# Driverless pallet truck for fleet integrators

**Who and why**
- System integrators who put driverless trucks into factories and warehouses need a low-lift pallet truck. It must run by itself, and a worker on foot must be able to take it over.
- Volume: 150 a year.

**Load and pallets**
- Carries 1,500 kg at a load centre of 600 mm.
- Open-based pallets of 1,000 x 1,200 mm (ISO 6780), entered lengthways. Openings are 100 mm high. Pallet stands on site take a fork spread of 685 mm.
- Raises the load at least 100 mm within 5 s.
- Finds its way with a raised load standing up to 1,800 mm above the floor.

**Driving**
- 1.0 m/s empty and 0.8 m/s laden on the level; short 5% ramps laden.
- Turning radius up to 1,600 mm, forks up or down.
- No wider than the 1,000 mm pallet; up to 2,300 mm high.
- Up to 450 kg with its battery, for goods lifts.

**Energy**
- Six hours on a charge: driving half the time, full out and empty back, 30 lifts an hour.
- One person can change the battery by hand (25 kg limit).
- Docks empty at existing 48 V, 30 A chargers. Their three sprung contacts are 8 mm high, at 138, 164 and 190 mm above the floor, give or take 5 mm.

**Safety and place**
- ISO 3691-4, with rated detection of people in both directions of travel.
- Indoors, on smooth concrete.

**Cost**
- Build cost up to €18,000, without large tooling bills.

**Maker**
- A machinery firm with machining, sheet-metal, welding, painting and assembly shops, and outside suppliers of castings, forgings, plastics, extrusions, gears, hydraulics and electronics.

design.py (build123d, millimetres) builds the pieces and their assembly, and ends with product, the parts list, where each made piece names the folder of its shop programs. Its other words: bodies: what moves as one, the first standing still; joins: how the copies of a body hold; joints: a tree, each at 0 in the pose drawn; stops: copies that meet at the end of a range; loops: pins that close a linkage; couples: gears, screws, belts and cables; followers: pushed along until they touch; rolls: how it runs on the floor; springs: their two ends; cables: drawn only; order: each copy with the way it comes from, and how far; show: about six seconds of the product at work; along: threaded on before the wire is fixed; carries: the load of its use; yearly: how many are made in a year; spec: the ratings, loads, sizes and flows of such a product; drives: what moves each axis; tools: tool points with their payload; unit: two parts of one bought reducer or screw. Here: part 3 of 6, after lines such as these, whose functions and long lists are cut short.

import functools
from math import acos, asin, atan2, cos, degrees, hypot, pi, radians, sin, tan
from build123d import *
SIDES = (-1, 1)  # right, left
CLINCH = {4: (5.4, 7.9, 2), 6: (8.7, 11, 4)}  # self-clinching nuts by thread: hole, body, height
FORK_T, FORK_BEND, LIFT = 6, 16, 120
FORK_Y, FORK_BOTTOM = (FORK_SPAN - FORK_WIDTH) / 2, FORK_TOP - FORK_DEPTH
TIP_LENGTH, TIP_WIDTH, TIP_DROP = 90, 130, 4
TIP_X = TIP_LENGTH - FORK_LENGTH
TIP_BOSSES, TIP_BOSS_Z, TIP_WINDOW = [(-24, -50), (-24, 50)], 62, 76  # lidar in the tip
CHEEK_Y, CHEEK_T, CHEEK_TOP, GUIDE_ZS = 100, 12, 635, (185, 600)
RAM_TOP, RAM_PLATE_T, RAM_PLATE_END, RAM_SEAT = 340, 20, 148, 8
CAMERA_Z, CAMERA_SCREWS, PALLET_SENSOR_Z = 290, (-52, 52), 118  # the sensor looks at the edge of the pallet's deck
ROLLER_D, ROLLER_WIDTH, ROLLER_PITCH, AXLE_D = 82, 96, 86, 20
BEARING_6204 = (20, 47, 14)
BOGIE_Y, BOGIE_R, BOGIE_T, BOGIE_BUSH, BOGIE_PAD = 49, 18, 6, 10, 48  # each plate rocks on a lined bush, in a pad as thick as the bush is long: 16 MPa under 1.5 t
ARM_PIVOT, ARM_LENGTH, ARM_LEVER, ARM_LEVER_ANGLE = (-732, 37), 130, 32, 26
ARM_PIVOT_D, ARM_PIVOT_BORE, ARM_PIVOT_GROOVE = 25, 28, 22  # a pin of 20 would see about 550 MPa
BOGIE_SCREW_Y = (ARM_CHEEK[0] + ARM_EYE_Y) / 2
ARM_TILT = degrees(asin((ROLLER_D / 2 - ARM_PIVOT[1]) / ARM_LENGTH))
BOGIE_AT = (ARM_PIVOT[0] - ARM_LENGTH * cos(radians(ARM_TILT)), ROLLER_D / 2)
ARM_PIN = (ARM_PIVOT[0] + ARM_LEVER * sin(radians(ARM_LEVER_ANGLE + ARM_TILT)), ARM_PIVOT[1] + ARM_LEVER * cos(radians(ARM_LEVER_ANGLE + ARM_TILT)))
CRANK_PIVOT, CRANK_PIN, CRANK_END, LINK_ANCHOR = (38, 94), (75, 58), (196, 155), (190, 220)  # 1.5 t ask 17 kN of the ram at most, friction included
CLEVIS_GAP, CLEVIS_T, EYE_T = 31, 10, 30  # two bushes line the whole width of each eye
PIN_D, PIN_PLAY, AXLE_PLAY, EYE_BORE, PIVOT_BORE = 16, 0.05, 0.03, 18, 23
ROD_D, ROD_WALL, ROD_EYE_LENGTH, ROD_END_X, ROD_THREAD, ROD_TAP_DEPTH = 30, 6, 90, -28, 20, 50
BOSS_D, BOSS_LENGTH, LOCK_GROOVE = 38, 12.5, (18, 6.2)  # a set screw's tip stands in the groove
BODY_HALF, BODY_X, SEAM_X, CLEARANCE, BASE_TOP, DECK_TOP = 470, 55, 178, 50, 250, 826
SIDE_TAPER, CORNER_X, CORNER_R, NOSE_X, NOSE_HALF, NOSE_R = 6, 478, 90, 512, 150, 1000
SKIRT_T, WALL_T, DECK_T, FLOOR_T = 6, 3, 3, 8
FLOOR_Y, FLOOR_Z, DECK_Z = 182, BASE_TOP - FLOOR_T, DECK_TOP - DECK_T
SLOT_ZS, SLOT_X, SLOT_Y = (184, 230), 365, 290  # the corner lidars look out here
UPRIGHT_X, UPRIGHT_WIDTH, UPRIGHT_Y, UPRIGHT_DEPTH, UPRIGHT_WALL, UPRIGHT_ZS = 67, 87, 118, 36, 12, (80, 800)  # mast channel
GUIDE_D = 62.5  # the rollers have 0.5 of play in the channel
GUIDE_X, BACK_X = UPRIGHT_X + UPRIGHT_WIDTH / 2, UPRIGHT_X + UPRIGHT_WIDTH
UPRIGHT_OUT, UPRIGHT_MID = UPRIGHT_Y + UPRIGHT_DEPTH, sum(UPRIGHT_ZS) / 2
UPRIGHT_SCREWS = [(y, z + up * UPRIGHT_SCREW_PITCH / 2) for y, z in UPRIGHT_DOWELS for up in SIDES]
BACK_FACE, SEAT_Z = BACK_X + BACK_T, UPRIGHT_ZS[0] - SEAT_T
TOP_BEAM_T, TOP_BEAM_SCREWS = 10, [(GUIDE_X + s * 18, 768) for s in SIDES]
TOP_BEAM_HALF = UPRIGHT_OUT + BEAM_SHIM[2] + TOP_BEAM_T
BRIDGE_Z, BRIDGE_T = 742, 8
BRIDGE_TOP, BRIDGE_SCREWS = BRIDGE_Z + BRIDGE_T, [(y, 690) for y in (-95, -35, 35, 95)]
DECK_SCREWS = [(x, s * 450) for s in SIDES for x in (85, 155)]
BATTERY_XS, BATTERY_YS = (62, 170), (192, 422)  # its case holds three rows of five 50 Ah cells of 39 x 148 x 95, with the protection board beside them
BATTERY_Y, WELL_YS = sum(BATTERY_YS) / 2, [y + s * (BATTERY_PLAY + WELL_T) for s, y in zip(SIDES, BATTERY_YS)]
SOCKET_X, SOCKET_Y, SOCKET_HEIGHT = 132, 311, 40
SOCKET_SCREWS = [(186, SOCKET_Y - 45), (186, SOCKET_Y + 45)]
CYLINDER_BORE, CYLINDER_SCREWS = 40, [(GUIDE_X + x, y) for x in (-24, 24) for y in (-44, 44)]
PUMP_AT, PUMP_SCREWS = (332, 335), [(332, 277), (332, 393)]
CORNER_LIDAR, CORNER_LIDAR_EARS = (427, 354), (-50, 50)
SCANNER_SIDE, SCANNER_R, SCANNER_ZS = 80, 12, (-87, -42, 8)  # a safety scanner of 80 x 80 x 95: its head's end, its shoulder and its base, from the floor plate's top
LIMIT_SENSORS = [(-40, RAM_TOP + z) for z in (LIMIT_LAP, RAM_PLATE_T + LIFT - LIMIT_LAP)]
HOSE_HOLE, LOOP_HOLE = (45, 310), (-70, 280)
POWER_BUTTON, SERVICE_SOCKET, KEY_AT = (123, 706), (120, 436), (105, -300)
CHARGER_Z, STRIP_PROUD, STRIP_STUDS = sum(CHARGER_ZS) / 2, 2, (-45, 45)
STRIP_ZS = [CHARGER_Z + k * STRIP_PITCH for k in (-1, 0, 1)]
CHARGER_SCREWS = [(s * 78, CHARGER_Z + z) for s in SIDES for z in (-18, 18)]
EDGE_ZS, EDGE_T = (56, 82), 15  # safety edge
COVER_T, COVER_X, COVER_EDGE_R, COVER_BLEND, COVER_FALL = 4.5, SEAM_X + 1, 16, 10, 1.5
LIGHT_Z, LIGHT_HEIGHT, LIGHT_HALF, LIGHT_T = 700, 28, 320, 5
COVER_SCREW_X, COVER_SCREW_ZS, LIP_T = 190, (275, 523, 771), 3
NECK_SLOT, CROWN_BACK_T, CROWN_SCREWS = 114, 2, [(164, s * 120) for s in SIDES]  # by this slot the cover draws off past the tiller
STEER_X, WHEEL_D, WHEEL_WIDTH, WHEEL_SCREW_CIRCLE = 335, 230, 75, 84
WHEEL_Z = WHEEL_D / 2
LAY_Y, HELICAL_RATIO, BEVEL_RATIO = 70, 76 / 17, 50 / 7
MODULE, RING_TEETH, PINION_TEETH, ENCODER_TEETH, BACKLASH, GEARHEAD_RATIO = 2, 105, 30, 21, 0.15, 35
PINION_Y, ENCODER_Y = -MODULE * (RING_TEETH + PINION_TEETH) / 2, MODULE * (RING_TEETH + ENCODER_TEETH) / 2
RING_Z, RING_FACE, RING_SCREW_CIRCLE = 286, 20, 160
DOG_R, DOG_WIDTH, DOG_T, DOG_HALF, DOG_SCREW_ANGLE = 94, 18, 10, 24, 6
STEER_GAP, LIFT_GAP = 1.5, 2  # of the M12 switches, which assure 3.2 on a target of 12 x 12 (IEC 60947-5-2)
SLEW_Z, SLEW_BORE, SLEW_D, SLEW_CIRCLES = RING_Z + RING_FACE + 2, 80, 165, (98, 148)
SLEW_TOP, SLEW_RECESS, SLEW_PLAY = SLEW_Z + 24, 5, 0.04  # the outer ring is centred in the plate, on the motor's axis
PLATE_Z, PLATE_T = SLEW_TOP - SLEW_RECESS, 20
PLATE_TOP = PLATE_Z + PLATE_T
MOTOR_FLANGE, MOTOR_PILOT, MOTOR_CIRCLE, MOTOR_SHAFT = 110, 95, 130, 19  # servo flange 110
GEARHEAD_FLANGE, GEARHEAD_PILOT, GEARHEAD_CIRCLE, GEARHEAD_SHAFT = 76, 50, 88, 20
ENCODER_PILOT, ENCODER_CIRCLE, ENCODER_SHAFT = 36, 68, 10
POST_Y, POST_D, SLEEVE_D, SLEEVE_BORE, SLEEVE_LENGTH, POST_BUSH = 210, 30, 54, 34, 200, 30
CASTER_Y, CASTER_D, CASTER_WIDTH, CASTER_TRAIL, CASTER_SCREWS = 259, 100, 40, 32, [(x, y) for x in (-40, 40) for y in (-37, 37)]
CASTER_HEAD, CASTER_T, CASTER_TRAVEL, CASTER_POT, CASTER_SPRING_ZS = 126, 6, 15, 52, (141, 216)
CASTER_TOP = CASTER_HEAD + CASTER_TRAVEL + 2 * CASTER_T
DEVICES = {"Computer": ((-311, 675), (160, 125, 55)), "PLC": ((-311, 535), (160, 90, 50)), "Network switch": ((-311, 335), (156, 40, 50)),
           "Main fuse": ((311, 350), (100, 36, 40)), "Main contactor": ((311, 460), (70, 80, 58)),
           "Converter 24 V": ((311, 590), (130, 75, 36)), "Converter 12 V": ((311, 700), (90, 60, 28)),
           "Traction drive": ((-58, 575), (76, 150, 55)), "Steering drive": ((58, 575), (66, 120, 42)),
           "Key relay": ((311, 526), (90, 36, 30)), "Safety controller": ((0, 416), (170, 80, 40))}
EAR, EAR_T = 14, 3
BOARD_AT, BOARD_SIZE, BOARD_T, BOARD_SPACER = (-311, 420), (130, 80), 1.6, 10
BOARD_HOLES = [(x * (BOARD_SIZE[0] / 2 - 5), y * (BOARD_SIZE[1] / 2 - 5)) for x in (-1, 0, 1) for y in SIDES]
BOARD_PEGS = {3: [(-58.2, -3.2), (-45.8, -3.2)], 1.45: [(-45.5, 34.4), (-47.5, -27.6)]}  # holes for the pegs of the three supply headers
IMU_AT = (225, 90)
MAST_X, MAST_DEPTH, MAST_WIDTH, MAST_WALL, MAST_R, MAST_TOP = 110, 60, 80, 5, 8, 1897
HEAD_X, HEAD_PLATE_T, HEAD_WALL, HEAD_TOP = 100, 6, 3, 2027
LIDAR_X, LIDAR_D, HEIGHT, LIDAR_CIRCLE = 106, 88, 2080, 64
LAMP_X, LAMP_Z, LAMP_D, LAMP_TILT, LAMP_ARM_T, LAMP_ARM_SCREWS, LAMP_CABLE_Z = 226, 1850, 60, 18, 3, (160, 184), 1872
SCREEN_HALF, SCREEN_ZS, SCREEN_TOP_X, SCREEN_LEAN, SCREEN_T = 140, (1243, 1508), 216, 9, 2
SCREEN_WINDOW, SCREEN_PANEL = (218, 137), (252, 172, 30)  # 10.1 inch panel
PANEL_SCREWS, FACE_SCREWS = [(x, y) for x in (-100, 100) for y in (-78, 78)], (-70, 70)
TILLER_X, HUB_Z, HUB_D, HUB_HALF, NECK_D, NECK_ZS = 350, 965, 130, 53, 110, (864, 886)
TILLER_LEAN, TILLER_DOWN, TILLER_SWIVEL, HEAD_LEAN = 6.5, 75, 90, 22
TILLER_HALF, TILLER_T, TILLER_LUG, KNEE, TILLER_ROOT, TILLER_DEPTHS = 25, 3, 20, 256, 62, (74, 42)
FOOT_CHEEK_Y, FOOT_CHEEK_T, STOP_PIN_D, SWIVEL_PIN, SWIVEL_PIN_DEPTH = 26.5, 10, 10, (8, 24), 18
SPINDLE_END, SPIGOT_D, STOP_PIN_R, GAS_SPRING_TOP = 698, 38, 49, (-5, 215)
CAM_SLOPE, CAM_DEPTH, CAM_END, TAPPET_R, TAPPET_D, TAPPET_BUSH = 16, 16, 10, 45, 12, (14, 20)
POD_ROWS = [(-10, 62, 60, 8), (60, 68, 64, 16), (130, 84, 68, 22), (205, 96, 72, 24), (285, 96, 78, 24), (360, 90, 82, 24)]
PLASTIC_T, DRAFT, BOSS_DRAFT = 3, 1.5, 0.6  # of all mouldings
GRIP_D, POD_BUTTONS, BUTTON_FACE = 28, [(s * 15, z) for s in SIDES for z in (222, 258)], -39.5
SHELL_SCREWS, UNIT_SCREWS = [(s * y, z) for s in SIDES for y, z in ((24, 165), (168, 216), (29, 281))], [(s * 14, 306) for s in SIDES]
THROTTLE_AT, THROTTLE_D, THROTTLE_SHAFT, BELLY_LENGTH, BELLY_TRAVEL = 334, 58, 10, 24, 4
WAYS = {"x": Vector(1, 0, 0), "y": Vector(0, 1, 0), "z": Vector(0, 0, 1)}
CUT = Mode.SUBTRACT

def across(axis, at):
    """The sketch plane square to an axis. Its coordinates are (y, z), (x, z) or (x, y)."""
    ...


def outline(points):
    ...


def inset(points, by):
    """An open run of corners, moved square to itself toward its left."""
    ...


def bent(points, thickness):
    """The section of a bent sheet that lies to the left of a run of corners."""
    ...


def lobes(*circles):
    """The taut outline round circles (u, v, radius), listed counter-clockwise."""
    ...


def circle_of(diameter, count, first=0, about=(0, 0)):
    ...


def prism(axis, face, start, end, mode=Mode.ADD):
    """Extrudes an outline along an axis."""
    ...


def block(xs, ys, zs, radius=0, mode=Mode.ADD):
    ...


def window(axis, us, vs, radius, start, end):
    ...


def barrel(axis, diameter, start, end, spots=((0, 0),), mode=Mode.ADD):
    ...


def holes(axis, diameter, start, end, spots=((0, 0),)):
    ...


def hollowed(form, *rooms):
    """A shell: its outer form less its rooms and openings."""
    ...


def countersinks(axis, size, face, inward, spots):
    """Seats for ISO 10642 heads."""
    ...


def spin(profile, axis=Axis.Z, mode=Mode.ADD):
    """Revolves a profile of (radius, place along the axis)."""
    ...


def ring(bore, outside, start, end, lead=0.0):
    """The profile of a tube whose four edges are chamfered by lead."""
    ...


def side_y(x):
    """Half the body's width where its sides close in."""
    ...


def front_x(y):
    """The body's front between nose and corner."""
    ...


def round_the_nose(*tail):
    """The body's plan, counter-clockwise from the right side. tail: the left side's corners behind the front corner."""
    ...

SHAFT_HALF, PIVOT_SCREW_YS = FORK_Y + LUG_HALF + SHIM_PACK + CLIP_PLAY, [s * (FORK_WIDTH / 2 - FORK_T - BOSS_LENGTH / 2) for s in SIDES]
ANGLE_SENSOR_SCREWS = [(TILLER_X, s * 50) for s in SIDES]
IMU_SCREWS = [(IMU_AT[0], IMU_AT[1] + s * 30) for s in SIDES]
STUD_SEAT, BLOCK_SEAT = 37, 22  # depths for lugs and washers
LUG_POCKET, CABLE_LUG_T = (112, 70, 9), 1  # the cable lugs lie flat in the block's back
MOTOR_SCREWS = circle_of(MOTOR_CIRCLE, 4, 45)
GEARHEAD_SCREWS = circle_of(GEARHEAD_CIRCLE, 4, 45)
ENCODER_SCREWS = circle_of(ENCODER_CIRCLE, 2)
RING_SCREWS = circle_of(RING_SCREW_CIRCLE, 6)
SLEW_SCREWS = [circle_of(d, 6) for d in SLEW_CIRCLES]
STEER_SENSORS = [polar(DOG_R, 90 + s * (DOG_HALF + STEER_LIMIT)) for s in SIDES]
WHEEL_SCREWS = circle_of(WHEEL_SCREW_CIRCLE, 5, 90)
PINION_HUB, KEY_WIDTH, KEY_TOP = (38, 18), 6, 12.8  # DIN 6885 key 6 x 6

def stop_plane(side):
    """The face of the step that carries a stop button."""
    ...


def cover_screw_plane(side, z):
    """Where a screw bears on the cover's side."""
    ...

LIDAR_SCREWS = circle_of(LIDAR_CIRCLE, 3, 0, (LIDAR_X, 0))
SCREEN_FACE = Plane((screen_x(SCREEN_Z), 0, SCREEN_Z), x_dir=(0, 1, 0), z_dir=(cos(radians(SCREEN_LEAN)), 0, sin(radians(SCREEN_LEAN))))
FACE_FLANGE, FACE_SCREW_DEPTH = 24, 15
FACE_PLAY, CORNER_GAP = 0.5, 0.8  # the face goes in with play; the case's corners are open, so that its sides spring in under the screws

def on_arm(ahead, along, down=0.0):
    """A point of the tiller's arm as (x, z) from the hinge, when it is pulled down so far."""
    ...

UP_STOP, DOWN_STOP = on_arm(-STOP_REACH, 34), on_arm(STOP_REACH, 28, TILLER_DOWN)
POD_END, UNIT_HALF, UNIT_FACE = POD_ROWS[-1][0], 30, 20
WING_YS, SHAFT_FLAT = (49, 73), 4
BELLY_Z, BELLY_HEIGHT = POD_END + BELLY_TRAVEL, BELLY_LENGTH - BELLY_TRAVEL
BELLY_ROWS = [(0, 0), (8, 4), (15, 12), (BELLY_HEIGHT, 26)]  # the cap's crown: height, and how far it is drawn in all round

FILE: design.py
# The cap sits on a crosshead whose two rods run 58 mm in the unit. At a friction of 0.3 they would jam only 97 mm off the middle; the cap's rim is 51 off.
CROSSHEAD, PLUNGER_RODS, PLUNGER_D, PLUNGER_GUIDE = (36, 14, 8), [(-12, 0), (12, 0)], 8, 58
CROSSHEAD_PLAY = 0.3  # in the printed cap; the glue fills it


def belly_body(wall=0.0):
    _, width, thickness, radius = POD_ROWS[-1]
    with BuildPart() as body:
        for height, drawn_in in BELLY_ROWS:
            less = drawn_in + wall * (1.1 - 0.8 * height / BELLY_HEIGHT)
            with BuildSketch(across("z", height * (1 - wall / BELLY_HEIGHT))):
                RectangleRounded(thickness - 2 * less, width - 2 * less, radius - less / 2)
        loft()
    return body.part


def belly_room():
    """With a socket for the crosshead, and four ribs from it to the rim."""
    length, width, height = CROSSHEAD
    with BuildPart() as room:
        add(belly_body(PLASTIC_T))
        with BuildSketch(across("z", 2)):
            RectangleRounded(length + 2 * PLASTIC_T, width + 2 * PLASTIC_T, 3 + PLASTIC_T)
            for turn in (0, 90):
                Rectangle(POD_ROWS[-1][1], PLASTIC_T, rotation=turn)
        extrude(amount=BELLY_HEIGHT, mode=CUT)
        with BuildSketch():
            RectangleRounded(length + CROSSHEAD_PLAY, width + CROSSHEAD_PLAY, 3)
        extrude(amount=height)
    return room.part


def make_belly_cap():
    return hollowed(belly_body(), belly_room())

# ---------------------------------------------------------------- standard parts

CAP_HEADS = {3: 5.5, 4: 7, 5: 8.5, 6: 10, 8: 13, 10: 16, 12: 18}
BUTTON_HEADS = {4: 7.6, 5: 9.5, 6: 10.5}


@functools.cache
def make_screw(standard, d, length):
    r, tip = d / 2, [(0, -length), (0.4 * d, -length), (d / 2, 0.1 * d - length)]
    if standard == "ISO4762":
        head, top, key = [(r, 0), (CAP_HEADS[d] / 2, 0), (CAP_HEADS[d] / 2, 0.9 * d), (CAP_HEADS[d] / 2 - 0.1 * d, d)], d, 0.8 * d
    elif standard == "ISO7380":
        head, top, key = [(r, 0), (BUTTON_HEADS[d] / 2, 0), (BUTTON_HEADS[d] / 2, 0.1 * d), (0.7 * d, 0.4 * d), (0.4 * d, 0.55 * d)], 0.55 * d, 0.62 * d
    elif standard == "TAPPING":
        tip, head, top, key = [(0, -length), (0.1 * d, -length), (r, 0.8 * d - length)], [(r, 0), (0.95 * d, 0), (0.95 * d, 0.48 * d), (0.62 * d, 0.83 * d)], 0.83 * d, 0.6 * d
    elif standard == "ISO10642":
        head, top, key = [(r, -0.62 * d), (1.12 * d, 0)], 0, 0.62 * d
    else:
        head, top, key = [(r, 0)], 0, d / 2
    with BuildPart() as part:
        spin([*tip, *head, (0, top)])
        with BuildSketch(across("z", top)):
            RegularPolygon(key / 2, 6, major_radius=False)
        extrude(amount=-0.45 * d, mode=CUT)
    return part.part


def round_part(profile):
    with BuildPart() as part:
        spin(profile)
    return part.part


def make_dowel(d, length):
    return round_part(ring(0, d, 0, length, d / 10))


def make_nut(d, flats, height):
    with BuildPart() as part:
        with BuildSketch():
            RegularPolygon(flats / 2, 6, major_radius=False)
            Circle(d / 2, mode=CUT)
        extrude(amount=height)
    return part.part


def make_clinch_nut(d):
    """On the sheet's far face, with its shank in the hole."""
    hole, body, height = CLINCH[d]
    return round_part([(d / 2, -0.9), (hole / 2, -0.9), (hole / 2, 0), (body / 2, 0), (body / 2, height), (d / 2, height)])


def make_circlip(clip):
    groove, thickness, back = clip
    with BuildPart() as part:
        barrel("z", groove + 1.5 * back, 0, thickness, [(-back / 4, 0)])
        holes("z", groove, 0, thickness)
        block((0, groove), (-1, 1), (0, thickness), mode=CUT)
    return part.part


BUSH_PRESS, BUSH_FLANGE, BUSH_LENGTH = 0.04, 1, 12  # ISO 3547


def make_tiller_bush():
    """Its flange bears at z = 0."""
    r, end = (EYE_BORE + BUSH_PRESS) / 2, BUSH_FLANGE - BUSH_LENGTH
    return round_part([(PIN_D / 2 + 0.02, end), (r - 0.3, end), (r, end + 0.8), (r, 0), (12, 0), (12, BUSH_FLANGE), (PIN_D / 2 + 0.02, BUSH_FLANGE)])


def make_plain_bush(bore, outside, length):
    return round_part(ring(bore, outside + BUSH_PRESS, -length, 0, 0.3))


def make_inner_ring(bearing, race):
    return round_part(ring(bearing[0], race, 0, bearing[2], 0.3))


def make_outer_ring(bearing, race):
    return round_part(ring(race + 0.1, bearing[1], 0, bearing[2], 0.3))


def make_grommet(hole, bore, wall):
    """In a wall that runs from z = 0 to z = wall."""
    lip = hole / 2 + 1 + hole // 30
    return round_part([(bore / 2, -1.5), (lip, -1.5, 0.5), (lip, 0), (hole / 2, 0), (hole / 2, wall), (lip, wall), (lip, wall + 1.5, 0.5), (bore / 2, wall + 1.5)])


def make_spacer(d, flats, length):
    with BuildPart() as part:
        with BuildSketch():
            RegularPolygon(flats / 2, 6, major_radius=False)
        extrude(amount=length)
        barrel("z", d, -d - 2, 0)
        holes("z", d, length - 2 * d - 1, length)
    return part.part


def make_relay_board():
    with BuildPart() as part:
        with BuildSketch():
            Rectangle(*BOARD_SIZE)
            with Locations(*BOARD_HOLES):
                Circle(1.6, mode=CUT)
        extrude(amount=BOARD_T)
        for diameter, spots in BOARD_PEGS.items():
            holes("z", diameter, 0, BOARD_T, spots)
    return part.part



def make_tyre(bore, diameter, width, edge):
    with BuildPart() as part:
        spin([(bore / 2, -width / 2), (diameter / 2, -width / 2, edge), (diameter / 2, width / 2, edge), (bore / 2, width / 2)], Axis.Y)
    return part.part


ROLLER_HUB_D, WHEEL_RIM_D, WHEEL_WEB = 60, 190, (12, 24)


def make_roller_hub():
    half, (_, seat, width) = ROLLER_WIDTH / 2, BEARING_6204
    with BuildPart() as part:
        barrel("y", ROLLER_HUB_D, -half, half)
        holes("y", seat - 5, -half, half)
        for side in SIDES:
            holes("y", seat - 0.02, side * half, side * (half - width))
    return part.part


def make_rod_end():
    with BuildPart() as part:
        barrel("y", 32, -EYE_T / 2, EYE_T / 2)
        barrel("x", ROD_THREAD, ROD_END_X - CRANK_PIN[0] - 40, -10)
        holes("y", EYE_BORE, -EYE_T / 2, EYE_T / 2)
    return part.part


def make_guide_stud():
    """Along z from the cheek's outer face. Its tip is the side roller."""
    tip = UPRIGHT_OUT - UPRIGHT_WALL - CHEEK_Y - CHEEK_T - 0.3
    return round_part([(0, -CHEEK_T - 12), (AXLE_D / 2, -CHEEK_T - 12), (AXLE_D / 2, 0), (21, 0), (21, 7.8), (18, 7.8), (18, tip - 1.5), (16, tip), (0, tip)])


def make_guide_roller():
    return round_part(ring(36.1, GUIDE_D, 8, 28, 1))


PISTON_ZS, RAM_D, BARREL_FLANGE, RAM_END = (18, 48), 28, 14, RAM_TOP - RAM_SEAT - UPRIGHT_ZS[0]


def make_cylinder_barrel():
    with BuildPart() as part:
        block((-36, 36), (-56, 56), (0, BARREL_FLANGE), 8)
        barrel("z", CYLINDER_BORE + 14, 0, 215)
        block((-11, 11), (20, 56), (24, 46), 5)  # elbow, G1/4
        barrel("z", 17, 46, 70, [(0, HOSE_HOLE[0])])
        holes("z", CYLINDER_BORE, PISTON_ZS[0], PISTON_ZS[1] + LIFT)
        holes("z", RAM_D, PISTON_ZS[1], 215)
        holes("z", 9, 0, BARREL_FLANGE, [(x - GUIDE_X, y) for x, y in CYLINDER_SCREWS])
    return part.part


def make_ram():
    with BuildPart() as part:
        barrel("z", CYLINDER_BORE - 0.1, *PISTON_ZS)
        barrel("z", RAM_D - 0.1, PISTON_ZS[1], RAM_END)
        holes("z", 12, RAM_END - 26, RAM_END)
    return part.part


PUMP_ZS = (150, 200, 340)  # top of tank, manifold and motor
FILLER_R, FILLER_ANGLE, FILLER_ZS = 82, 45, (135, 152, 166)  # the tank's filler neck, with a breather cap G3/8: middle of the elbow, top of neck and of cap

def make_pump_tank():
    elbow, neck, cap = FILLER_ZS
    with BuildPart() as part:
        block((-30, 30), (-68, 68), (0, 6), 8)
        barrel("z", 96, 6, PUMP_ZS[0])
        with Locations(Rot(0, 0, FILLER_ANGLE)):
            barrel("x", 20, 0, FILLER_R, [(0, elbow)])
            barrel("z", 22, elbow - 12, neck, [(FILLER_R, 0)])
            barrel("z", 26, neck, cap, [(FILLER_R, 0)])
            holes("x", 14, 0, FILLER_R, [(0, elbow)])
            holes("z", 15, elbow - 8, neck, [(FILLER_R, 0)])
            holes("z", 3, neck, cap, [(FILLER_R, 0)])  # the cap is drawn as one with the neck, and without its filter
        holes("z", 90, 9, PUMP_ZS[0])
        holes("z", 9, 0, 6, [(x - PUMP_AT[0], y - PUMP_AT[1]) for x, y in PUMP_SCREWS])
    return part.part


def make_pump_manifold():
    with BuildPart() as part:
        block((-48, 48), (-48, 48), PUMP_ZS[:2], 6)
        block((-24, 24), (-20, 20), (PUMP_ZS[0] - 55, PUMP_ZS[0]), 8)  # gear pump
        barrel("z", 26, 20, PUMP_ZS[0] - 55)  # suction filter
        barrel("x", 34, 48, 92, [(-18, PUMP_ZS[0] + 25)])  # lowering valve
        barrel("x", 20, 48, 70, [(24, PUMP_ZS[0] + 25)])  # relief valve
        barrel("y", 18, -62, -48, [(-30, PUMP_ZS[0] + 25)])  # pressure port, G1/4
    return part.part


def make_pump_motor():
    with BuildPart() as part:
        barrel("z", 82, *PUMP_ZS[1:])
        fillet(part.faces().sort_by(Axis.Z)[-1].edges(), 8)
        block((36, 78), (-24, 24), (PUMP_ZS[2] - 75, PUMP_ZS[2] - 10), 6)  # its contactor
        barrel("z", 12, PUMP_ZS[2], PUMP_ZS[2] + 10, [(0, -16), (0, 16)])
    return part.part


CASTER_STEM, CASTER_COLLAR, CASTER_COLLAR_Z = 40, 44, 185


def make_caster_plate():
    """With the pot in which plunger and spring run."""
    with BuildPart() as part:
        block((-52, 52), (-48, 48), (CASTER_TOP - CASTER_T, CASTER_TOP), 8)
        barrel("z", CASTER_POT, CASTER_TOP, CASTER_SPRING_ZS[1] + 4)
        holes("z", CASTER_STEM + 0.1, CASTER_HEAD, CASTER_COLLAR_Z)
        holes("z", CASTER_COLLAR + 0.1, CASTER_COLLAR_Z, CASTER_SPRING_ZS[1])
        holes("z", 9, CASTER_TOP - CASTER_T, CASTER_TOP, CASTER_SCREWS)
    return part.part


def make_caster_plunger():
    """The fork swivels on its lower end."""
    with BuildPart() as part:
        barrel("z", 32, CASTER_HEAD - 18, CASTER_HEAD - 14)
        barrel("z", 20, CASTER_HEAD - 14, CASTER_HEAD)
        barrel("z", 72, CASTER_HEAD, CASTER_HEAD + CASTER_T)
        barrel("z", CASTER_STEM, CASTER_HEAD, CASTER_COLLAR_Z)
        barrel("z", CASTER_COLLAR, CASTER_COLLAR_Z, CASTER_COLLAR_Z + 12)
        holes("z", 30, *CASTER_SPRING_ZS)
    return part.part


def make_caster_fork():
    axle, half = (-CASTER_TRAIL, CASTER_D / 2), CASTER_WIDTH / 2 + 0.3
    with BuildPart() as part:
        barrel("z", 72, CASTER_HEAD - 13.9, CASTER_HEAD - 0.1)
        for side in SIDES:
            prism("y", outline([(-26, CASTER_HEAD - 9), (axle[0] - 18, axle[1] - 12, 12), (axle[0] + 10, axle[1] - 14, 12), (26, CASTER_HEAD - 9)]), side * half, side * (half + 4))
        barrel("y", 12, -half - 7, half + 7, [axle])
        holes("z", 20.1, CASTER_HEAD - 14, CASTER_HEAD)
    return part.part



LAY_BEARINGS, INPUT_BEARINGS, AXLE_BEARINGS = (194, 224), (292, 307), (47, 101)
COUPLING_D, COUPLING_ZS = 28, (298, 330)
GEAR_ZS, MOTOR_ZS = (246, 266), (PLATE_TOP + 12, 520, 562, 590)  # top of flange, motor, brake and encoder


def make_gear_case():
    with BuildPart() as part:
        barrel("y", 164, 41, 104, [(0, WHEEL_Z)])
        barrel("y", 84, 104, 126, [(0, WHEEL_Z)])
        block((-38, 38), (41, 104), (WHEEL_Z + 40, 240), 12)
        prism("z", lobes((0, 0, 50), (0, LAY_Y, 67)), WHEEL_D + 6, RING_Z - 8)
        barrel("z", 180, RING_Z - 14, RING_Z)
        barrel("z", 69.96, RING_Z, 322)
        holes("y", 152, 65, 98, [(0, WHEEL_Z)])
        holes("y", 62, 41, 121, [(0, WHEEL_Z)])
        holes("z", 47, WHEEL_Z + 45, 243, [(0, LAY_Y)])
        prism("z", lobes((0, 0, 20), (0, LAY_Y, 61)), GEAR_ZS[0] - 4, GEAR_ZS[1] + 4, CUT)
        holes("z", 38, GEAR_ZS[1], 322)
        holes("z", 55, INPUT_BEARINGS[0], 322)
        holes("z", 8, RING_Z - 14, RING_Z, RING_SCREWS)
    return part.part


def keyed(diameter, zs, play=0.0, mode=Mode.ADD):
    """A shaft end with its parallel key on +x, or the bore for it."""
    barrel("z", diameter + play, *zs, mode=mode)
    block((0, diameter / 2 + 2.5 + 3 * play), (-(KEY_WIDTH + play) / 2, (KEY_WIDTH + play) / 2), (zs[0] + 2, zs[1]), mode=mode)


def make_input_pinion():
    with BuildPart() as part:
        barrel("z", 2 * LAY_Y / (1 + HELICAL_RATIO) - 0.3, GEAR_ZS[0], GEAR_ZS[1] + 6)
        barrel("z", 34.96, GEAR_ZS[1] + 6, COUPLING_ZS[1])
        barrel("z", 40, INPUT_BEARINGS[0] + 10, INPUT_BEARINGS[1])
        holes("z", COUPLING_D, *COUPLING_ZS)
    return part.part


def make_input_coupling():
    """Keyed to the motor's shaft. Its crowned spline floats 0.2 in the pinion; the teeth are not drawn."""
    with BuildPart() as part:
        barrel("z", COUPLING_D, *COUPLING_ZS)
        keyed(MOTOR_SHAFT, COUPLING_ZS, 0.02, CUT)
    return part.part


def make_lay_shaft():
    wheel = LAY_Y * HELICAL_RATIO / (1 + HELICAL_RATIO) - 0.15
    return round_part([(0, WHEEL_Z + 50), (50 / BEVEL_RATIO, WHEEL_Z + 50), (73 / BEVEL_RATIO, WHEEL_Z + 73), (9.98, WHEEL_Z + 74), (9.98, GEAR_ZS[0]),
                       (wheel, GEAR_ZS[0]), (wheel, GEAR_ZS[1]), (0, GEAR_ZS[1])])


def make_wheel_axle():
    """With its hub flange and the crown wheel."""
    cone = lambda r: (r, LAY_Y + r / BEVEL_RATIO + 0.4)
    with BuildPart() as part:
        spin([(0, WHEEL_WEB[0]), (24.98, WHEEL_WEB[0]), (24.98, WHEEL_WEB[1]), (55, WHEEL_WEB[1]), (55, 39), (17.48, 39), (17.48, 80), (28, 80), (28, 86), (48, 86),
              cone(50), cone(73), (73, 92), (40, 96), (22, 96), (22, 100.9), (17.48, 100.9), (17.48, 119), (0, 119)], Axis.Y)
        holes("y", 10, WHEEL_WEB[1], 39, WHEEL_SCREWS)
    return part.part


def make_axle_seal():
    """A radial seal 35 x 62 x 6, with its lip drawn into the shaft."""
    return round_part([(31.3, 0), (31.3, 6), (29, 6), (29, 2), (20, 2), (19.5, 5), (17.8, 5.5), (17.1, 4), (18.2, 0)])


def make_wheel_hub():
    r, half = WHEEL_RIM_D / 2, WHEEL_WIDTH / 2
    with BuildPart() as part:
        spin([(25, WHEEL_WEB[0]), (r - 9, WHEEL_WEB[0], 8), (r - 7, -half), (r, -half), (r, half), (r - 7, half), (r - 8, WHEEL_WEB[1], 5), (25, WHEEL_WEB[1])], Axis.Y)
        holes("y", 11, *WHEEL_WEB, WHEEL_SCREWS)
    return part.part


def make_traction_case():
    with BuildPart() as part:
        block((-MOTOR_FLANGE / 2, MOTOR_FLANGE / 2), (-MOTOR_FLANGE / 2, MOTOR_FLANGE / 2), (PLATE_TOP, MOTOR_ZS[0]), 8)
        barrel("z", MOTOR_PILOT - 0.04, PLATE_TOP - 4, PLATE_TOP)
        barrel("z", 104, *MOTOR_ZS[:2])
        block((-76, -48), (-26, 26), (MOTOR_ZS[1] - 70, MOTOR_ZS[1] - 15), 5)  # terminal box
        barrel("y", 20, -38, -26, [(-62, MOTOR_ZS[1] - 50)])  # its gland
        holes("z", 94, PLATE_TOP + 22, MOTOR_ZS[1] - 20)
        holes("z", 47, PLATE_TOP + 8, MOTOR_ZS[1] - 6)
        holes("z", 22, PLATE_TOP - 4, MOTOR_ZS[1])
        holes("z", 9, PLATE_TOP, MOTOR_ZS[0], MOTOR_SCREWS)
    return part.part


def make_traction_rotor():
    with BuildPart() as part:
        keyed(MOTOR_SHAFT, (300, SLEW_TOP + 6))
        barrel("z", 19.96, SLEW_TOP + 6, MOTOR_ZS[2] + 8)
        barrel("z", 26, PLATE_TOP + 22.1, MOTOR_ZS[1] - 20.1)
        barrel("z", 55, PLATE_TOP + 40, MOTOR_ZS[1] - 38)
        barrel("z", 76, MOTOR_ZS[1] + 3, MOTOR_ZS[1] + 9)  # brake disc
    return part.part


def make_traction_brake():
    low, top = MOTOR_ZS[1:3]
    return round_part([(42, low), (50, low), (50, top), (12, top), (12, low + 9.3), (42, low + 9.3)])


def make_traction_encoder():
    low, top = MOTOR_ZS[2:]
    return round_part([(11, low), (30, low), (30, top, 4), (0, top), (0, low + 9), (11, low + 9)])


def slew_race(play):
    middle = (SLEW_Z + SLEW_TOP) / 2
    return [(60 + play, middle - 4), (64 + play, middle), (60 + play, middle + 4)]


SLEW_SEAT = SLEW_Z + 14


def make_slew_inner():
    with BuildPart() as part:
        spin([(SLEW_BORE / 2, SLEW_Z), (60, SLEW_Z), *slew_race(0), (60, SLEW_TOP - 3), (SLEW_BORE / 2, SLEW_TOP - 3)])
        holes("z", 6.6, SLEW_Z, SLEW_TOP, SLEW_SCREWS[0])
        holes("z", 11, SLEW_SEAT, SLEW_TOP, SLEW_SCREWS[0])
    return part.part


def make_slew_outer():
    with BuildPart() as part:
        spin([(SLEW_D / 2, SLEW_Z + 3), (60.1, SLEW_Z + 3), *slew_race(0.1), (60.1, SLEW_TOP), (SLEW_D / 2, SLEW_TOP)])
        holes("z", 6, SLEW_Z, SLEW_TOP, SLEW_SCREWS[1])
    return part.part


GEARHEAD_ZS = (PLATE_TOP + 8, 425, 535)  # top of flange, gearhead and motor


def make_gearhead_case():
    half = GEARHEAD_FLANGE / 2
    with BuildPart() as part:
        block((-half, half), (-half, half), (PLATE_TOP, GEARHEAD_ZS[0]), 5)
        barrel("z", GEARHEAD_PILOT - 0.04, PLATE_Z + 2, PLATE_TOP)
        barrel("z", 62, *GEARHEAD_ZS[:2])
        holes("z", 25, PLATE_Z, GEARHEAD_ZS[1])
        holes("z", 52, PLATE_TOP + 25, GEARHEAD_ZS[1])
        holes("z", 6.6, PLATE_TOP, GEARHEAD_ZS[0], GEARHEAD_SCREWS)
    return part.part


def make_planet_carrier():
    shoulder = RING_Z + RING_FACE + PINION_HUB[1]
    with BuildPart() as part:
        keyed(GEARHEAD_SHAFT, (RING_Z + 1, shoulder), -0.02)
        barrel("z", 24.94, shoulder, PLATE_TOP + 25.1)
        barrel("z", 50, PLATE_TOP + 25.1, GEARHEAD_ZS[1] - 30)
        barrel("z", 19, GEARHEAD_ZS[1] - 30, GEARHEAD_ZS[1] - 4, circle_of(31, 3))  # planets
    return part.part


def make_steering_stator():
    low, top = GEARHEAD_ZS[1:]
    with BuildPart() as part:
        block((-30, 30), (-30, 30), (low, top), 18)
        barrel("z", 14, top, top + 10, [(0, -12), (0, 12)])  # power and encoder sockets
        holes("z", 11, low, top - 10)
        holes("z", 31, low + 14, top - 32)
    return part.part


def make_steering_rotor():
    low, top = GEARHEAD_ZS[1:]
    with BuildPart() as part:
        barrel("z", 10.94, low - 28, top - 11)
        barrel("z", 30, low + 14.1, top - 32.1)
    return part.part


ENCODER_SOCKETS = [(0, 0), (0, 18)]  # to the drive and to the safety controller


def make_steering_encoder():
    with BuildPart() as part:
        prism("z", lobes((ENCODER_CIRCLE / 2, 0, 7), (0, 0.5, 28), (-ENCODER_CIRCLE / 2, 0, 7), (0, -0.5, 28)), PLATE_TOP, PLATE_TOP + 4)
        barrel("z", ENCODER_PILOT - 0.04, PLATE_Z + 2, PLATE_TOP)
        barrel("z", 54, PLATE_TOP + 4, PLATE_TOP + 50)
        barrel("z", 12, PLATE_TOP + 50, PLATE_TOP + 60, ENCODER_SOCKETS)
        holes("z", ENCODER_SHAFT + 0.04, PLATE_Z, PLATE_TOP + 20)
        holes("z", 4.5, PLATE_TOP, PLATE_TOP + 4, ENCODER_SCREWS)
    return part.part


ENCODER_GEAR_Z = RING_Z + 5


def make_encoder_shaft():
    with BuildPart() as part:
        barrel("z", ENCODER_SHAFT - 0.02, ENCODER_GEAR_Z + 1, PLATE_TOP + 19.9)
        block((-6, -4.5), (-6, 6), (ENCODER_GEAR_Z, PLATE_Z - 5), mode=CUT)
    return part.part


# ---------------------------------------------------------------- bought units: electrics

SOCKET_D, SOCKET_LENGTH = 12, 8


def grid(columns, rows, pitch, rise):
    return [((k - (columns - 1) / 2) * pitch, ((rows - 1) / 2 - row) * rise) for row in range(rows) for k in range(columns)]


# Keyed sockets and studs on the face of each unit, as (across, up) from its middle
SOCKETS = {"Computer": grid(3, 2, 50, 80), "PLC": grid(8, 3, 20, 28), "Network switch": grid(9, 1, 16, 0), "Main fuse": grid(2, 1, 64, 0), "Main contactor": grid(2, 2, 40, 48) + [(-20, 0)],
           "Converter 24 V": grid(3, 1, 40, 0), "Converter 12 V": grid(2, 1, 50, 0), "Traction drive": grid(3, 3, 24, 52) + [(0, 26)], "Steering drive": grid(2, 4, 32, 30),
           "Key relay": grid(4, 1, 22, 0), "Safety controller": grid(8, 2, 21, 36) + [(63, 0), (-63, 0)]}
BATTERY_STUDS = [(SOCKET_Y + y, BASE_TOP + 23 + z) for y, z in grid(4, 2, 18, 18)]


def make_unit(name):
    """A cased unit with two ears, its back at x = 0.."""
    width, height, depth = DEVICES[name][1]
    with BuildPart() as part:
        block((0, depth), (-width / 2, width / 2), (-height / 2, height / 2), 3)
        block((0, EAR_T), (-width / 2 - EAR, width / 2 + EAR), (-10, 10))
        barrel("x", SOCKET_D, depth, depth + SOCKET_LENGTH, SOCKETS[name])
        holes("x", 4.5, 0, EAR_T, [(s * (width + EAR) / 2, 0) for s in SIDES])
    return part.part


BATTERY_PINS, BATTERY_PIN, SOCKET_LEAD = [(SOCKET_X + 16, SOCKET_Y + s * 18) for s in SIDES], (10, 20, 8), 3  # pin: diameter, length, tapered length
BATTERY_PIN_PLAY = 0.2  # the pins are PA6, which swells in damp air
SOCKET_TOP = BASE_TOP + SOCKET_HEIGHT


def make_battery():
    with BuildPart() as part:
        block(BATTERY_XS, BATTERY_YS, (BASE_TOP, DECK_TOP), 6)
        block((SOCKET_X - 2, SEAM_X), (SOCKET_Y - 38, SOCKET_Y + 38), (BASE_TOP, SOCKET_TOP + 0.5), mode=CUT)
        chamfer(part.faces().sort_by(Axis.Z)[0].edges(), SOCKET_LEAD)
        holes("z", BATTERY_PIN[0], BASE_TOP, SOCKET_TOP + BATTERY_PIN[1] + 2, BATTERY_PINS)
        countersinks("z", 6, SOCKET_TOP + 0.5, 1, BATTERY_PINS)
        middle = sum(BATTERY_XS) / 2
        window("z", (middle - 36, middle + 36), (BATTERY_Y - 60, BATTERY_Y + 60), 12, DECK_TOP - 45, DECK_TOP)
        barrel("y", 16, BATTERY_Y - 62, BATTERY_Y + 62, [(middle, DECK_TOP - 9)])  # handle
    return part.part


def make_battery_socket():
    with BuildPart() as part:
        block((SOCKET_X, SEAM_X), (SOCKET_Y - 36, SOCKET_Y + 36), (BASE_TOP, SOCKET_TOP), 3)
        block((SEAM_X - 6, SEAM_X + 18), (SOCKET_Y - 55, SOCKET_Y + 55), (BASE_TOP, BASE_TOP + 4), 3)
        d, length, taper = BATTERY_PIN
        barrel("z", d - BATTERY_PIN_PLAY, BASE_TOP, SOCKET_TOP + length - taper, BATTERY_PINS)
        with Locations(across("z", SOCKET_TOP + length - taper / 2)), Locations(*BATTERY_PINS):
            Cone((d - BATTERY_PIN_PLAY) / 2, d / 2 - SOCKET_LEAD, taper)
        barrel("x", SOCKET_D, SEAM_X, SEAM_X + SOCKET_LENGTH, BATTERY_STUDS)
        holes("z", 6.6, BASE_TOP, BASE_TOP + 4, SOCKET_SCREWS)
    return part.part


def make_corner_lidar():
    """It hangs upside down by its ears in the floor plate's window, with its head behind the skirt's slot."""
    half, (end, shoulder, base) = SCANNER_SIDE / 2, SCANNER_ZS
    with BuildPart() as part:
        block((-half, half), (-half, half), (shoulder, base), SCANNER_R)
        block((-9, 9), (CORNER_LIDAR_EARS[0] - 8, CORNER_LIDAR_EARS[1] + 8), (0, 4), 4)
        spin([(0, shoulder), (half - 2, shoulder), (half - 8, end, 4), (0, end)])
        holes("z", 5.5, 0, 4, [(0, y) for y in CORNER_LIDAR_EARS])
    return part.part


def make_tip_lidar():
    with BuildPart() as part:
        block((10 - TIP_LENGTH, -12), (-34, 34), (FORK_BOTTOM + 4, TIP_BOSS_Z), 10)
        block((TIP_BOSSES[0][0] - 8, TIP_BOSSES[0][0] + 8), (TIP_BOSSES[0][1] - 8, TIP_BOSSES[1][1] + 8), (TIP_BOSS_Z - 4, TIP_BOSS_Z), 4)
        holes("z", 5.5, TIP_BOSS_Z - 4, TIP_BOSS_Z, TIP_BOSSES)
    return part.part


def make_pallet_camera():
    with BuildPart() as part:
        block((0, 28), (-62, 62), (-16, 16), 4)
        barrel("x", 16, -4, 0, [(-26, 0), (0, 0), (26, 0)])
        holes("x", 4, 0, 10, [(y, 0) for y in CAMERA_SCREWS])
    return part.part


def make_barrel_sensor(d, length):
    """Its face at z = 0."""
    return round_part(ring(0, d, 0, length, 0.5))


def make_attitude_sensor():
    with BuildPart() as part:
        block((-20, 20), (-22, 22), (0, 22), 4)
        block((-8, 8), (-37, 37), (0, 3), 3)
        holes("z", 4.5, 0, 3, [(x - IMU_AT[0], y - IMU_AT[1]) for x, y in IMU_SCREWS])
    return part.part


def make_safety_edge():
    with BuildPart() as part:
        prism("z", bent(inset(round_the_nose((SLOT_X, side_y(SLOT_X))), -EDGE_T), EDGE_T), *EDGE_ZS)
    return part.part


LUG_BARREL = (7, 8, 16)  # its diameter, and where it begins and ends from the screw


def make_cable_lug():
    d, start, end = LUG_BARREL
    with BuildPart() as part:
        prism("z", lobes((0, 0, 5), (-start - 2, 0, 2.5)), 0, CABLE_LUG_T)
        barrel("x", d - 0.2, -end, -start, [(0, d / 2)])
        holes("z", 5.3, 0, CABLE_LUG_T)
    return part.part


def make_light_strip():
    run = [(front_x(LIGHT_HALF), -LIGHT_HALF), (NOSE_X, -NOSE_HALF, NOSE_R), (NOSE_X, NOSE_HALF, NOSE_R), (front_x(LIGHT_HALF), LIGHT_HALF)]
    with BuildPart() as part:
        prism("z", bent(inset(run, -LIGHT_T), LIGHT_T), LIGHT_Z - LIGHT_HEIGHT / 2, LIGHT_Z + LIGHT_HEIGHT / 2)
    return part.part


def make_panel_part(thread, head, proud, depth):
    """A button, lamp or socket whose rim bears at z = 0."""
    return round_part([(0, -depth), (thread / 2, -depth), (thread / 2, 0), (head / 2, 0), (head / 2, proud / 2), (0.4 * head, proud / 2), (0.4 * head, proud, proud / 4), (0, proud)])


STOP_COLLAR = (72, 4)


def make_stop_button():
    return round_part([(0, -48), (11, -48), (11, 0), (15, 0), (15, 7), (9, 7), (9, 12), (20, 12), (20, 22, 7), (0, 24)])


def make_key_switch():
    with BuildPart() as part:
        spin([(0, -45), (11, -45), (11, 0), (15, 0), (15, 4), (11, 14), (0, 14)])
        prism("x", outline([(-4, 13), (4, 13), (4, 22), (12, 24, 4), (12, 44, 8), (-12, 44, 8), (-12, 24, 4), (-4, 22)]), -1.5, 1.5)
    return part.part


def make_legend_plate():
    with BuildPart() as part:
        with BuildSketch():
            RectangleRounded(40, 16, 2)
        extrude(amount=0.8)
    return part.part


LIDAR_ZS = (10, 46)  # the window, above the head's top


def make_lidar_base():
    with BuildPart() as part:
        barrel("z", LIDAR_D, 0, LIDAR_ZS[0])
        barrel("z", 20, -14, 0)
        holes("z", 4, 0, 9, [(x - LIDAR_X, y) for x, y in LIDAR_SCREWS])
    return part.part


def make_lidar_window():
    return round_part([(0, LIDAR_ZS[0]), (LIDAR_D / 2 - 1, LIDAR_ZS[0]), (LIDAR_D / 2, LIDAR_ZS[1]), (0, LIDAR_ZS[1])])


def make_lidar_cap():
    return round_part([(0, LIDAR_ZS[1]), (LIDAR_D / 2, LIDAR_ZS[1]), (LIDAR_D / 2, HEIGHT - HEAD_TOP, 5), (0, HEIGHT - HEAD_TOP)])


def make_head_unit(length, width, height, radius):
    with BuildPart() as part:
        block((-length / 2, length / 2), (-width / 2, width / 2), (0, height), radius)
        block((-8, 8), (-55, 55), (0, 3), 3)
        holes("z", 4.5, 0, 3, [(0, -48), (0, 48)])
    return part.part


LAMP_HALF = 19


def make_lamp_body():
    return round_part([(0, LAMP_HALF), (LAMP_D / 2 - 3, LAMP_HALF, 6), (LAMP_D / 2, -LAMP_HALF), (0, -LAMP_HALF)])


def make_lamp_lens():
    return round_part([(0, -LAMP_HALF), (LAMP_D / 2 - 5, -LAMP_HALF), (LAMP_D / 2 - 10, -LAMP_HALF - 5), (0, -LAMP_HALF - 7)])


LAMP_PLACE = Pos(LAMP_X, 0, LAMP_Z) * Rot(0, -LAMP_TILT, 0)


def make_lamp_foot():
    top = MAST_TOP - LAMP_ARM_T
    with BuildPart() as part:
        barrel("z", 26, LAMP_Z, top - 7, [(LAMP_X - 2, 0)])
        barrel("z", 14, top - 7, top, [(LAMP_X, 0)])
        split(bisect_by=Plane(LAMP_PLACE).offset(LAMP_HALF))
        holes("z", 6, top - 12, top, [(LAMP_X, 0)])
    return part.part


def make_touch_screen():
    (width, height, depth), (wide, high) = SCREEN_PANEL, SCREEN_WINDOW
    with BuildPart() as part:
        block((-width / 2, width / 2), (-height / 2, height / 2), (-SCREEN_T - depth, -SCREEN_T), 5)
        block((0.5 - wide / 2, wide / 2 - 0.5), (0.5 - high / 2, high / 2 - 0.5), (-SCREEN_T, -0.3), 3)
        holes("z", 4, -SCREEN_T - 11, -SCREEN_T, PANEL_SCREWS)
    return part.part


def make_angle_sensor():
    with BuildPart() as part:
        barrel("z", 80, SPINDLE_END + 14, BRIDGE_Z)
        block((-8, 8), (-57, 57), (BRIDGE_Z - 3, BRIDGE_Z), 3)
        holes("z", 48.1, SPINDLE_END, BRIDGE_Z)
        holes("z", 4.5, BRIDGE_Z - 3, BRIDGE_Z, [(x - TILLER_X, y) for x, y in ANGLE_SENSOR_SCREWS])
    return part.part


def make_angle_rotor():
    with BuildPart() as part:
        barrel("z", 48, SPINDLE_END + 10, BRIDGE_Z)
        barrel("z", SPIGOT_D + 16, SPINDLE_END + 2, SPINDLE_END + 13.9)
        holes("z", SPIGOT_D, SPINDLE_END, BRIDGE_Z)
        holes("x", 4, 0, 30, [(0, SPINDLE_END + 8)])
    return part.part


GAS_TOP = on_arm(*GAS_SPRING_TOP)
GAS_LENGTH = hypot(GAS_TOP[0] - DOWN_STOP[0], GAS_TOP[1] - DOWN_STOP[1])
GAS_EYE = TILLER_HALF - TILLER_T - 0.3


def make_gas_rod():
    with BuildPart() as part:
        barrel("y", 18, -GAS_EYE, GAS_EYE)
        barrel("z", 7.96, 6, 135)
        barrel("z", 14.96, 125, 135)
        holes("y", STOP_PIN_D + 0.1, -GAS_EYE, GAS_EYE)
    return part.part


def make_gas_barrel():
    with BuildPart() as part:
        barrel("y", 15, -GAS_EYE, GAS_EYE, [(0, GAS_LENGTH)])
        barrel("z", 18, 100, GAS_LENGTH - 12)
        barrel("z", 10, GAS_LENGTH - 12, GAS_LENGTH - 4)
        holes("z", 15, 120, GAS_LENGTH - 25)
        holes("z", 8, 100, 120)
        holes("y", 8.1, -GAS_EYE, GAS_EYE, [(0, GAS_LENGTH)])
    return part.part


UNIT_ZS = (292, POD_END - 4)


def make_tiller_unit():
    """Throttle sensor, belly switch with two lined guides, and the CAN node that reads the buttons.."""
    with BuildPart() as part:
        block((-UNIT_FACE, UNIT_FACE), (-UNIT_HALF, UNIT_HALF), UNIT_ZS, 3)
        holes("y", THROTTLE_SHAFT + 0.05, -UNIT_HALF, UNIT_HALF, [(0, THROTTLE_AT)])
        holes("z", PLUNGER_D + 0.05, UNIT_ZS[1] - PLUNGER_GUIDE - BELLY_TRAVEL, UNIT_ZS[1], PLUNGER_RODS)
        holes("x", 5, UNIT_FACE - 12, UNIT_FACE, UNIT_SCREWS)
    return part.part


def make_throttle_shaft():
    end = WING_YS[1] - 8
    with BuildPart() as part:
        barrel("y", THROTTLE_SHAFT, -end, end)
        for side in SIDES:
            block((-6, 6), (side * (WING_YS[0] - 1), side * end), (SHAFT_FLAT, 6), mode=CUT)
            holes("y", 4, side * end, side * (end - 11))
    return part.part


def make_belly_plunger():
    length, width, height = CROSSHEAD
    with BuildPart() as part:
        block((-length / 2, length / 2), (-width / 2, width / 2), (BELLY_Z, BELLY_Z + height), 3)
        barrel("z", PLUNGER_D, UNIT_ZS[1] - PLUNGER_GUIDE, BELLY_Z, PLUNGER_RODS)
    return part.part


# ---------------------------------------------------------------- where the copies stand

X, Y, Z = WAYS.values()


def facing(point, way, x_way=None):
    """A place whose z points along way."""
    return Plane(point, x_dir=x_way, z_dir=way).location


def on_x(x, spots, way=1):
    return [facing((x, y, z), X * way, Y) for y, z in spots]


def on_y(y, spots, way=1):
    return [facing((x, y, z), Y * way, X) for x, z in spots]


def on_z(z, spots, way=1):
    return [facing((x, y, z), Z * way, X) for x, y in spots]


def outward(half, spots, middle=0):
    """On both faces of something that is 2 x half wide, the right one first."""
    return [place for s in SIDES for place in on_y(middle + s * half, spots, s)]


def within(frames, places):
    return [frame * place for frame in frames for place in places]


def at_xz(point, y=0):
    return Pos(point[0], y, point[1])


def in_mesh(direction, teeth):
    """The turn that meshes a pinion which stands in this direction from the ring gear."""
    return Rot(0, 0, direction + 180 + (180 + direction % (360 / RING_TEETH) * RING_TEETH) / teeth)


FORKS = [Pos(0, s * FORK_Y, 0) for s in SIDES]
TIPS = within(FORKS, [Pos(TIP_X, 0, 0)])
ARMS = within(FORKS, [at_xz(ARM_PIVOT) * Rot(0, ARM_TILT, 0)])
ROLLER_SPOTS = [(BOGIE_AT[0] + s * ROLLER_PITCH / 2, BOGIE_AT[1]) for s in SIDES]
BOGIE_PLATES = within(FORKS, outward(BOGIE_Y, [BOGIE_AT]))
ROLLERS = within(FORKS, [at_xz(p) for p in ROLLER_SPOTS])
ROLLER_BEARINGS = within(ROLLERS, outward(ROLLER_WIDTH / 2 - BEARING_6204[2], [(0, 0)]))
LINK_ANGLE = degrees(atan2(LINK_ANCHOR[1] - CRANK_END[1], LINK_ANCHOR[0] - CRANK_END[0]))
EYES = (ARM_PIN, CRANK_PIN, CRANK_END, LINK_ANCHOR)
LINK_PINS = [facing((x, s * FORK_Y, z), Y * s, X) for s in SIDES for x, z in EYES]
GUIDES = outward(CHEEK_Y + CHEEK_T, [(GUIDE_X, z) for z in GUIDE_ZS])
CYLINDER = Pos(GUIDE_X, 0, UPRIGHT_ZS[0])
PUMP = Pos(*PUMP_AT, BASE_TOP)
STEER = Pos(STEER_X, 0, 0)
WHEEL = Pos(STEER_X, 0, WHEEL_Z)
GEARHEAD = Pos(STEER_X, PINION_Y, 0)
ENCODER = Pos(STEER_X, ENCODER_Y, 0)
PINION, ENCODER_GEAR = GEARHEAD * in_mesh(-90, PINION_TEETH), ENCODER * in_mesh(90, ENCODER_TEETH)
LIMIT_SWITCHES = within([STEER], on_z(RING_Z + RING_FACE + DOG_T + STEER_GAP, STEER_SENSORS)) + on_x(RAM_PLATE_END + LIFT_GAP, LIMIT_SENSORS)
POSTS = [Pos(STEER_X, s * POST_Y, 0) for s in SIDES]
CASTERS = [Pos(STEER_X, s * CASTER_Y, 0) for s in SIDES]
CORNER_LIDARS = [Pos(CORNER_LIDAR[0], s * CORNER_LIDAR[1], BASE_TOP) for s in SIDES]

UNITS = {name: Pos(BACK_FACE if abs(spot[0]) < FLOOR_Y else SEAM_X, *spot) for name, (spot, _) in DEVICES.items()}
BOARD = facing((SEAM_X + BOARD_SPACER, *BOARD_AT), X, Y)
STOPS = [stop_plane(s).location for s in SIDES]
SWIVEL = Pos(TILLER_X, 0, 0)
TAPPET = SWIVEL * Pos(-TAPPET_R, 0, 0)
HUB = Pos(TILLER_X, 0, HUB_Z)
TILLER = HUB * Rot(0, TILLER_LEAN, 0)
HEAD = TILLER * Pos(0, 0, KNEE) * Rot(0, HEAD_LEAN - TILLER_LEAN, 0)
THROTTLE = HEAD * Pos(0, 0, THROTTLE_AT)
GAS_SPRING = HUB * at_xz(DOWN_STOP) * Rot(0, degrees(atan2(GAS_TOP[0] - DOWN_STOP[0], GAS_TOP[1] - DOWN_STOP[1])), 0)
SCREEN = SCREEN_FACE.location
TILLER_BUTTONS = within([HEAD], on_x(BUTTON_FACE, POD_BUTTONS, -1))
POWER_BUTTONS = outward(BODY_HALF, [POWER_BUTTON])
WASHER, WASHERS = (6.4, 12, 1.6), [cover_screw_plane(s, z).location for s in SIDES for z in COVER_SCREW_ZS] + on_x(NOSE_X + BLOCK_SEAT, CHARGER_SCREWS)
CONTACT_WASHER, CONTACTS = (5.3, 10, 1), on_x(NOSE_X + STUD_SEAT, [(y, z) for y in STRIP_STUDS for z in STRIP_ZS], -1)
CABLE_LUGS = CONTACTS[3:]
CONTACT_WASHERS = CONTACTS[:3] + within(CABLE_LUGS, [Pos(0, 0, CABLE_LUG_T)])
FACE_PLACES = [p for s in SIDES for p in within([SCREEN], on_x(s * SCREEN_HALF, [(v, -FACE_SCREW_DEPTH) for v in FACE_SCREWS], s))]
behind = lambda places, wall: within(places, [Pos(0, 0, -wall) * Rot(180, 0, 0)])
right_side = lambda spots: on_y(-BODY_HALF, spots, -1)
CLINCH_NUTS = on_z(DECK_Z - WALL_T, DECK_SCREWS, -1) + behind(WASHERS[:6], COVER_T + LIP_T) + on_z(DECK_Z, CROWN_SCREWS, -1)
FACE_NUTS = behind(FACE_PLACES, 2 * SCREEN_T + FACE_PLAY)

# name: standard, diameter, length, places. Screws in metal go in with medium threadlocker.
SCREWS = {
    "Pivot set screw": ("ISO4026", 6, 8, within(FORKS, on_z(ARM_PIVOT[1] - ARM_PIVOT_GROOVE / 2 - 8, [(ARM_PIVOT[0], y) for y in PIVOT_SCREW_YS], -1))),
    "Bogie set screw": ("ISO4026", 6, 8, within(ARMS, on_z(-LOCK_GROOVE[0] / 2 - 8, [(-ARM_LENGTH, s * BOGIE_SCREW_Y) for s in SIDES], -1))),
    "Tip lidar screw": ("ISO4762", 5, 12, within(TIPS, on_z(TIP_BOSS_Z - 4, TIP_BOSSES, -1))),
    "Camera screw": ("ISO10642", 4, 12, on_x(0, [(y, CAMERA_Z) for y in CAMERA_SCREWS], -1)),
    "Ram screw": ("ISO4762", 12, 40, on_z(RAM_TOP + RAM_PLATE_T, [(GUIDE_X, 0)])),
    "Cylinder screw": ("ISO4762", 8, 30, on_z(UPRIGHT_ZS[0] + BARREL_FLANGE, CYLINDER_SCREWS)),
    "Upright screw": ("ISO4762", 8, 25, on_x(BACK_FACE, UPRIGHT_SCREWS)),
    "Top beam screw": ("ISO4762", 8, 25, outward(TOP_BEAM_HALF, TOP_BEAM_SCREWS)),
    "Bridge screw": ("ISO4762", 8, 16, on_x(BACK_FACE + BRIDGE_T, BRIDGE_SCREWS)),
    "Post foot screw": ("ISO4762", 12, 30, within(POSTS, on_z(FLOOR_Z, [(0, 0)], -1))),
